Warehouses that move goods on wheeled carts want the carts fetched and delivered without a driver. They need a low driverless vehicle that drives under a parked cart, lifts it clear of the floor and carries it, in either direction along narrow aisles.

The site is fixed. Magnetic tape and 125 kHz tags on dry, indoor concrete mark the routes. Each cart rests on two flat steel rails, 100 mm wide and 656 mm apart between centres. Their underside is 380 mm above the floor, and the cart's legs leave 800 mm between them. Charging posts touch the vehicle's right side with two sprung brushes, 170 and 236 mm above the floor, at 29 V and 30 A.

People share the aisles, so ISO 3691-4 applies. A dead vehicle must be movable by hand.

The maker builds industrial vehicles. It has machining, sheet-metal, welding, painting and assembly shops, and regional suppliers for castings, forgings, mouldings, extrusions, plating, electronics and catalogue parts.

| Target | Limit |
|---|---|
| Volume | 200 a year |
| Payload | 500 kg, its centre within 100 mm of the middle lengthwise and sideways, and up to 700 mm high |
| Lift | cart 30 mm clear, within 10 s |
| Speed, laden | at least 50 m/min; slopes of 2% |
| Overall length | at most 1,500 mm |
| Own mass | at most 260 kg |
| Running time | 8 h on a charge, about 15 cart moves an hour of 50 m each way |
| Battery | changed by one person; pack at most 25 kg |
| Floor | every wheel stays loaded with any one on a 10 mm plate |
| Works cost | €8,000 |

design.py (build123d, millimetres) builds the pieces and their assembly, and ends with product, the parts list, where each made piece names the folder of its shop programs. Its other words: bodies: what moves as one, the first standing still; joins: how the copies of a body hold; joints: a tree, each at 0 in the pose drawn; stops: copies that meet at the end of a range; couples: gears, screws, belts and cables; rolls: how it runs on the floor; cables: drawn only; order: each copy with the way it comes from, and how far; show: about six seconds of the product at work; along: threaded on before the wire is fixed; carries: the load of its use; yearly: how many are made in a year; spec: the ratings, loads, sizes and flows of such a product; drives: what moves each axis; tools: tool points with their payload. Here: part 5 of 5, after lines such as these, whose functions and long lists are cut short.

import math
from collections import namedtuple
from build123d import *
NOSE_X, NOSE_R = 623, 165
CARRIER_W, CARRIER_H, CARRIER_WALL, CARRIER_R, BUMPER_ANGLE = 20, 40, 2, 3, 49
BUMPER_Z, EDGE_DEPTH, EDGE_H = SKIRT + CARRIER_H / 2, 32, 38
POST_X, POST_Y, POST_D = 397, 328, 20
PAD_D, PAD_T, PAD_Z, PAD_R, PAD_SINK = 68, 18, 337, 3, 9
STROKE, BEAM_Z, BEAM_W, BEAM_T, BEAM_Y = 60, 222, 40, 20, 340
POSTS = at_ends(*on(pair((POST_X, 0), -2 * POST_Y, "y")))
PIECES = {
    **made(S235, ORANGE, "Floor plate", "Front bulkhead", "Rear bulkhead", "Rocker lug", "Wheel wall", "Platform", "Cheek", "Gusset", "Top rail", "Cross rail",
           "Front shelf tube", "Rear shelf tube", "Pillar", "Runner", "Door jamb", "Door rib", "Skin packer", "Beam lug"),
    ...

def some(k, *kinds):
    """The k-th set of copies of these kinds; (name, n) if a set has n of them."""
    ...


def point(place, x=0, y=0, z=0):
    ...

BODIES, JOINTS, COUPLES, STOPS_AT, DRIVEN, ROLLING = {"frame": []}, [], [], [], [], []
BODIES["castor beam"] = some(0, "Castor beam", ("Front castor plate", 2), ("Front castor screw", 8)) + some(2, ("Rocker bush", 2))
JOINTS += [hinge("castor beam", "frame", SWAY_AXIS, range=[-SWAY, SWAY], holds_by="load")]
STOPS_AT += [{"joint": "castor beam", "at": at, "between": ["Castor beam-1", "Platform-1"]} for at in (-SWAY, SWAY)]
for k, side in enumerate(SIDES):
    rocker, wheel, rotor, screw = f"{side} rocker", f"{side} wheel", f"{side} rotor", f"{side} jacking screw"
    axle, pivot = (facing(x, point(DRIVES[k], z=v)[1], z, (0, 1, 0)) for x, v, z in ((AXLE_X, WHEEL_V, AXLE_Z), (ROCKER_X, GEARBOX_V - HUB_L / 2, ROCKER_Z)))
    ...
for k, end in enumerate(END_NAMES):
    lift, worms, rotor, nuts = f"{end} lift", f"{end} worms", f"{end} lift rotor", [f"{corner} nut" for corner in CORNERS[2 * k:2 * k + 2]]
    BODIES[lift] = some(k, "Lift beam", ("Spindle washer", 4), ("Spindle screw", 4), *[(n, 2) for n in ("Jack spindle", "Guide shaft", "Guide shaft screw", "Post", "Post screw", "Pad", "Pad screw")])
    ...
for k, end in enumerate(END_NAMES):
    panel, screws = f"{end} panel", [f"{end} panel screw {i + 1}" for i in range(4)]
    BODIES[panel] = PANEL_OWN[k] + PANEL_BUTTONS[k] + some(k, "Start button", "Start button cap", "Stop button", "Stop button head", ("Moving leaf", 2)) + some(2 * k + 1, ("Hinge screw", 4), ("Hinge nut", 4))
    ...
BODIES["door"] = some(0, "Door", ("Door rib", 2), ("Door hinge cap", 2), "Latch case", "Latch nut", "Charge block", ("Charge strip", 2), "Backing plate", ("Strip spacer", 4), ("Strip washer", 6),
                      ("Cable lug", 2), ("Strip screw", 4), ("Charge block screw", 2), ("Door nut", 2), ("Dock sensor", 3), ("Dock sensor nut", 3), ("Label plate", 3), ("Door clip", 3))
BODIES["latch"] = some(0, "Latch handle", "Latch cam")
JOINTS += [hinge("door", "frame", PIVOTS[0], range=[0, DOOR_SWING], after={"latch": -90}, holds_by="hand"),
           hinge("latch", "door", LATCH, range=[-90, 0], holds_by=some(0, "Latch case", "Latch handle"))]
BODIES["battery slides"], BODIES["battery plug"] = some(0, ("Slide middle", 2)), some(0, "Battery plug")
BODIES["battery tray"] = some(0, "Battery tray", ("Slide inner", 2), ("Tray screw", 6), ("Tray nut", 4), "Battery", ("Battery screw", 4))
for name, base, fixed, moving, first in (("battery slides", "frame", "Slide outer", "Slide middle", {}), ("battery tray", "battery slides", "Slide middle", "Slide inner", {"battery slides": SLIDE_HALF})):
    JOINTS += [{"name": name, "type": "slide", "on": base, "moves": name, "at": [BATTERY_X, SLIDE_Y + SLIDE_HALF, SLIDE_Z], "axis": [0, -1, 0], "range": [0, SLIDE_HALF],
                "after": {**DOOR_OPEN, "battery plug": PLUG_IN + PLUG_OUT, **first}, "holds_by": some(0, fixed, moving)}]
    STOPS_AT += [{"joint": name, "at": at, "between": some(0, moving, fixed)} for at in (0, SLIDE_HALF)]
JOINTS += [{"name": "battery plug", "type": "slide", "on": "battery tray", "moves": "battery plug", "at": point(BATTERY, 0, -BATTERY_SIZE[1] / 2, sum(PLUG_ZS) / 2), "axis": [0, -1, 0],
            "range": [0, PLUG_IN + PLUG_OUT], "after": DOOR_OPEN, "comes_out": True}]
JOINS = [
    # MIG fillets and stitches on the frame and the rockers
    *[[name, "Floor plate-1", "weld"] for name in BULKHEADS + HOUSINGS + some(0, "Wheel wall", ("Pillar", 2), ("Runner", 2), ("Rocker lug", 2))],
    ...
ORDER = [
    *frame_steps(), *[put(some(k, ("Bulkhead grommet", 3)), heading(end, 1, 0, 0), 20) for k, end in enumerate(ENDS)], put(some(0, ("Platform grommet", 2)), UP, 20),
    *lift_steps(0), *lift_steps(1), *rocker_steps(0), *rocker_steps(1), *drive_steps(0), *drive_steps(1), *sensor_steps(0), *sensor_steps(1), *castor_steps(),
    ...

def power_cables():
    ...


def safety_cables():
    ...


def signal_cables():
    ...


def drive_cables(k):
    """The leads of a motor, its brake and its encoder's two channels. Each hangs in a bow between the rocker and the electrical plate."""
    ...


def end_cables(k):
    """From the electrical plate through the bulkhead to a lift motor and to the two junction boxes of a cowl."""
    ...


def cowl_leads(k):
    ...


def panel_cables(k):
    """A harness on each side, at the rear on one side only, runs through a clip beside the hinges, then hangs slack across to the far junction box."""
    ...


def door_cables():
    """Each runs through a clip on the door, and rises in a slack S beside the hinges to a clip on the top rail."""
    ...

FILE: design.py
# Supply rails
#   Pack, 25.6 V: plug, 70 A fuse, 63 A breaker, whose handle is reached through the door; 10 mm2 wires, red and black, with ring lugs.
#   Drives, 25.6 V, 42 A travelling (120 A for a second) or 22 A lifting: breaker, contactors 1 and 2 in series, distributor; a 2 x 4 mm2 cable (30 A) to each of the four drivers.
#   Charging, 29.2 V, 30 A: door strips, contactor 3, the breaker's load side; 10 mm2 wires. The strips are dead with the breaker off, and until the docking sensors
#     see the charger. The contactor's mirror contact reports to the board, which doesn't drive off while it is closed.
#   Control, 24 V, 3.2 of 3.8 A: a 10 mm2 link from behind the breaker to the 10 A fuse, 1.5 mm2 wires from there to the converter, terminal block. It feeds board, safety controller,
#     speed monitor, the drivers' logic, brakes, coils, radio, sensors and, by four trunks, the junction boxes. The selector's off position shuts the converter down, and everything with it.
#   Logic, 5 V, 0.2 A: regulator on the controller board.
#   The long leads lie in the wiring duct or pass through its slots; beyond the bulkheads, P-clips hold them on the lead trays.
# Motors, brakes and encoders
#   Left and right drive motors (21 A, 60 A peak): drivers 1 and 2, orange cables. Their encoders: one green cable to the driver, one to the speed monitor.
#   Their brakes (0.3 A): yellow leads to the driver's brake output, which the safety controller feeds. Either applies the brake: the driver whenever it trips, loses
#     its supply or isn't enabled, so that the vehicle is braked while it waits, lifts and charges.
#   Front and rear lift motors (11 A, 22 A peak): drivers 3 and 4, orange cables; their encoders: green cables.
# Serial bus, violet, one chain
#   Board plug J3, drivers 1, 4, 2 and 3, terminal block; from there out and back through each trunk, and last to the pack's protection board. Its second pair enables the drivers.
#   It has 120 ohm on the board and in the battery plug; 470 ohm to each rail on the board hold it at 0.29 V while no one sends.
# Safety
#   Both stop buttons, both safety edges and the stop fields of both obstacle sensors reach the safety controller on two channels each: black leads, junction boxes, trunks.
#   A panel's harness has up to nine cores and a 12-pin socket of its own; stop circuits share no core with anything else.
#   Yellow cables: the controller holds contactors 1 and 2 and reads their mirror contacts; at the drivers it holds safe torque off, quick stop and the brakes' feed,
#     and reads their ready contacts in series.
#   The controller alone chooses the stop field, from the speed and direction that the monitor measures at both wheels, on two pairs of opposed outputs; a sensor
#     that sees a pair alike switches off. The trailing sensor is passed over only while both wheels run away from it. With 730 kg and 0.1 s of delay:
#       up to 59 m/min: field 1.2 m; the stop takes 0.59 m, or 0.98 m if the ramp and one brake fail
#       up to 18 m/min, in the warning field: field 0.3 m; 0.08 m, or 0.14 m
#       up to 5 m/min, docking and under a cart (the board creeps at 4): shortest field, and the edge guards; 6 mm to trip it and 11 to stop, of its 26 mm of rubber
#   A stop field: the motors brake at 1 m/s2 (46 N m, 365 N a tyre laden and 115 N empty, 21 A back into the pack, whose charge ends at 95 %). The monitor watches the ramp;
#     torque goes and the brakes close at standstill, or at once if the ramp is missed. The contactors stay in, and the vehicle goes on 2 s after the field is clear.
#   A stop button: the same ramp; then, after 1.2 s at the latest, contactors, torque and brakes drop.
#   A safety edge, an open ready contact, encoders that disagree, or the board's 10 Hz run signal standing still: all three drop at once.
#   After any of these it comes back only with both mirror contacts closed and a press of a start button.
#   At each start-up each motor pulls with 1.2 N m against its closed brake; if the monitor sees it turn, the vehicle doesn't start.
#   Held at "free", the selector has the controller and drivers open the brakes with the torque still off, so that the vehicle can be pushed off whatever it has touched.
#     With a flat pack, the two jacking screws under the tail plate lift the drive wheels off the floor.
#   The pads close on the deck at 8 mm/s, under a cart, with the voice alarm sounding.
# Inputs and outputs of the board, through the terminal block
#   Start, halt, selector, lift switches and the obstacle sensors' warning fields: black leads to the junction boxes, then the board's 24 V inputs.
#   Cart sensor and docking sensors: grey leads, 24 V inputs; so are the safety controller's contactor and quick-stop outputs and the drivers' ready contacts.
#   Sonars, tape sensors, tag reader, screen, gauge and voice units: serial bus.
#   Contactor 3, the run signal and the turn lamps: the board's transistor outputs. Radio: its own serial port; aerial: coaxial lead. There is no fan.
CABLES = [*power_cables(), *safety_cables(), *signal_cables(), *door_cables(), *[c for k in (0, 1) for c in drive_cables(k) + end_cables(k) + cowl_leads(k) + panel_cables(k)]]

product = {
    "name": "Latent lifting warehouse AGV",
    "yearly": 200,
    "pieces": PIECES,
    "bodies": BODIES,
    "joins": JOINS,
    "joints": JOINTS,
    "stops": STOPS_AT,
    "couples": COUPLES,
    "drives": DRIVEN,
    "tools": [{"on": f"Pad-{i + 1}", "at": point(post, z=PAD_Z + PAD_T), "payload_kg": 125} for i, post in enumerate(POSTS)],
    "carries": [{"on": some(0, ("Pad", 4)), "newtons": 4900}],
    "rolls": {"along": [1, 0, 0], "wheels": ROLLING},
    "cables": CABLES,
    "order": ORDER,
    "show": [
        {"move": {"roll": 500}, "seconds": 1.5},
        {"move": {"front lift": STROKE, "rear lift": STROKE}, "seconds": 1.5},
        {"move": {"roll": 0}, "seconds": 1.5},
        {"move": {"front lift": 0, "rear lift": 0}, "seconds": 1.5},
    ],
    "spec": {"size": [2 * (NOSE_X + CARRIER_W + EDGE_DEPTH), 2 * POST_Y + PAD_D, PAD_Z + PAD_T], "grams": 200000, "volts": 24, "run_hours": 8},
}
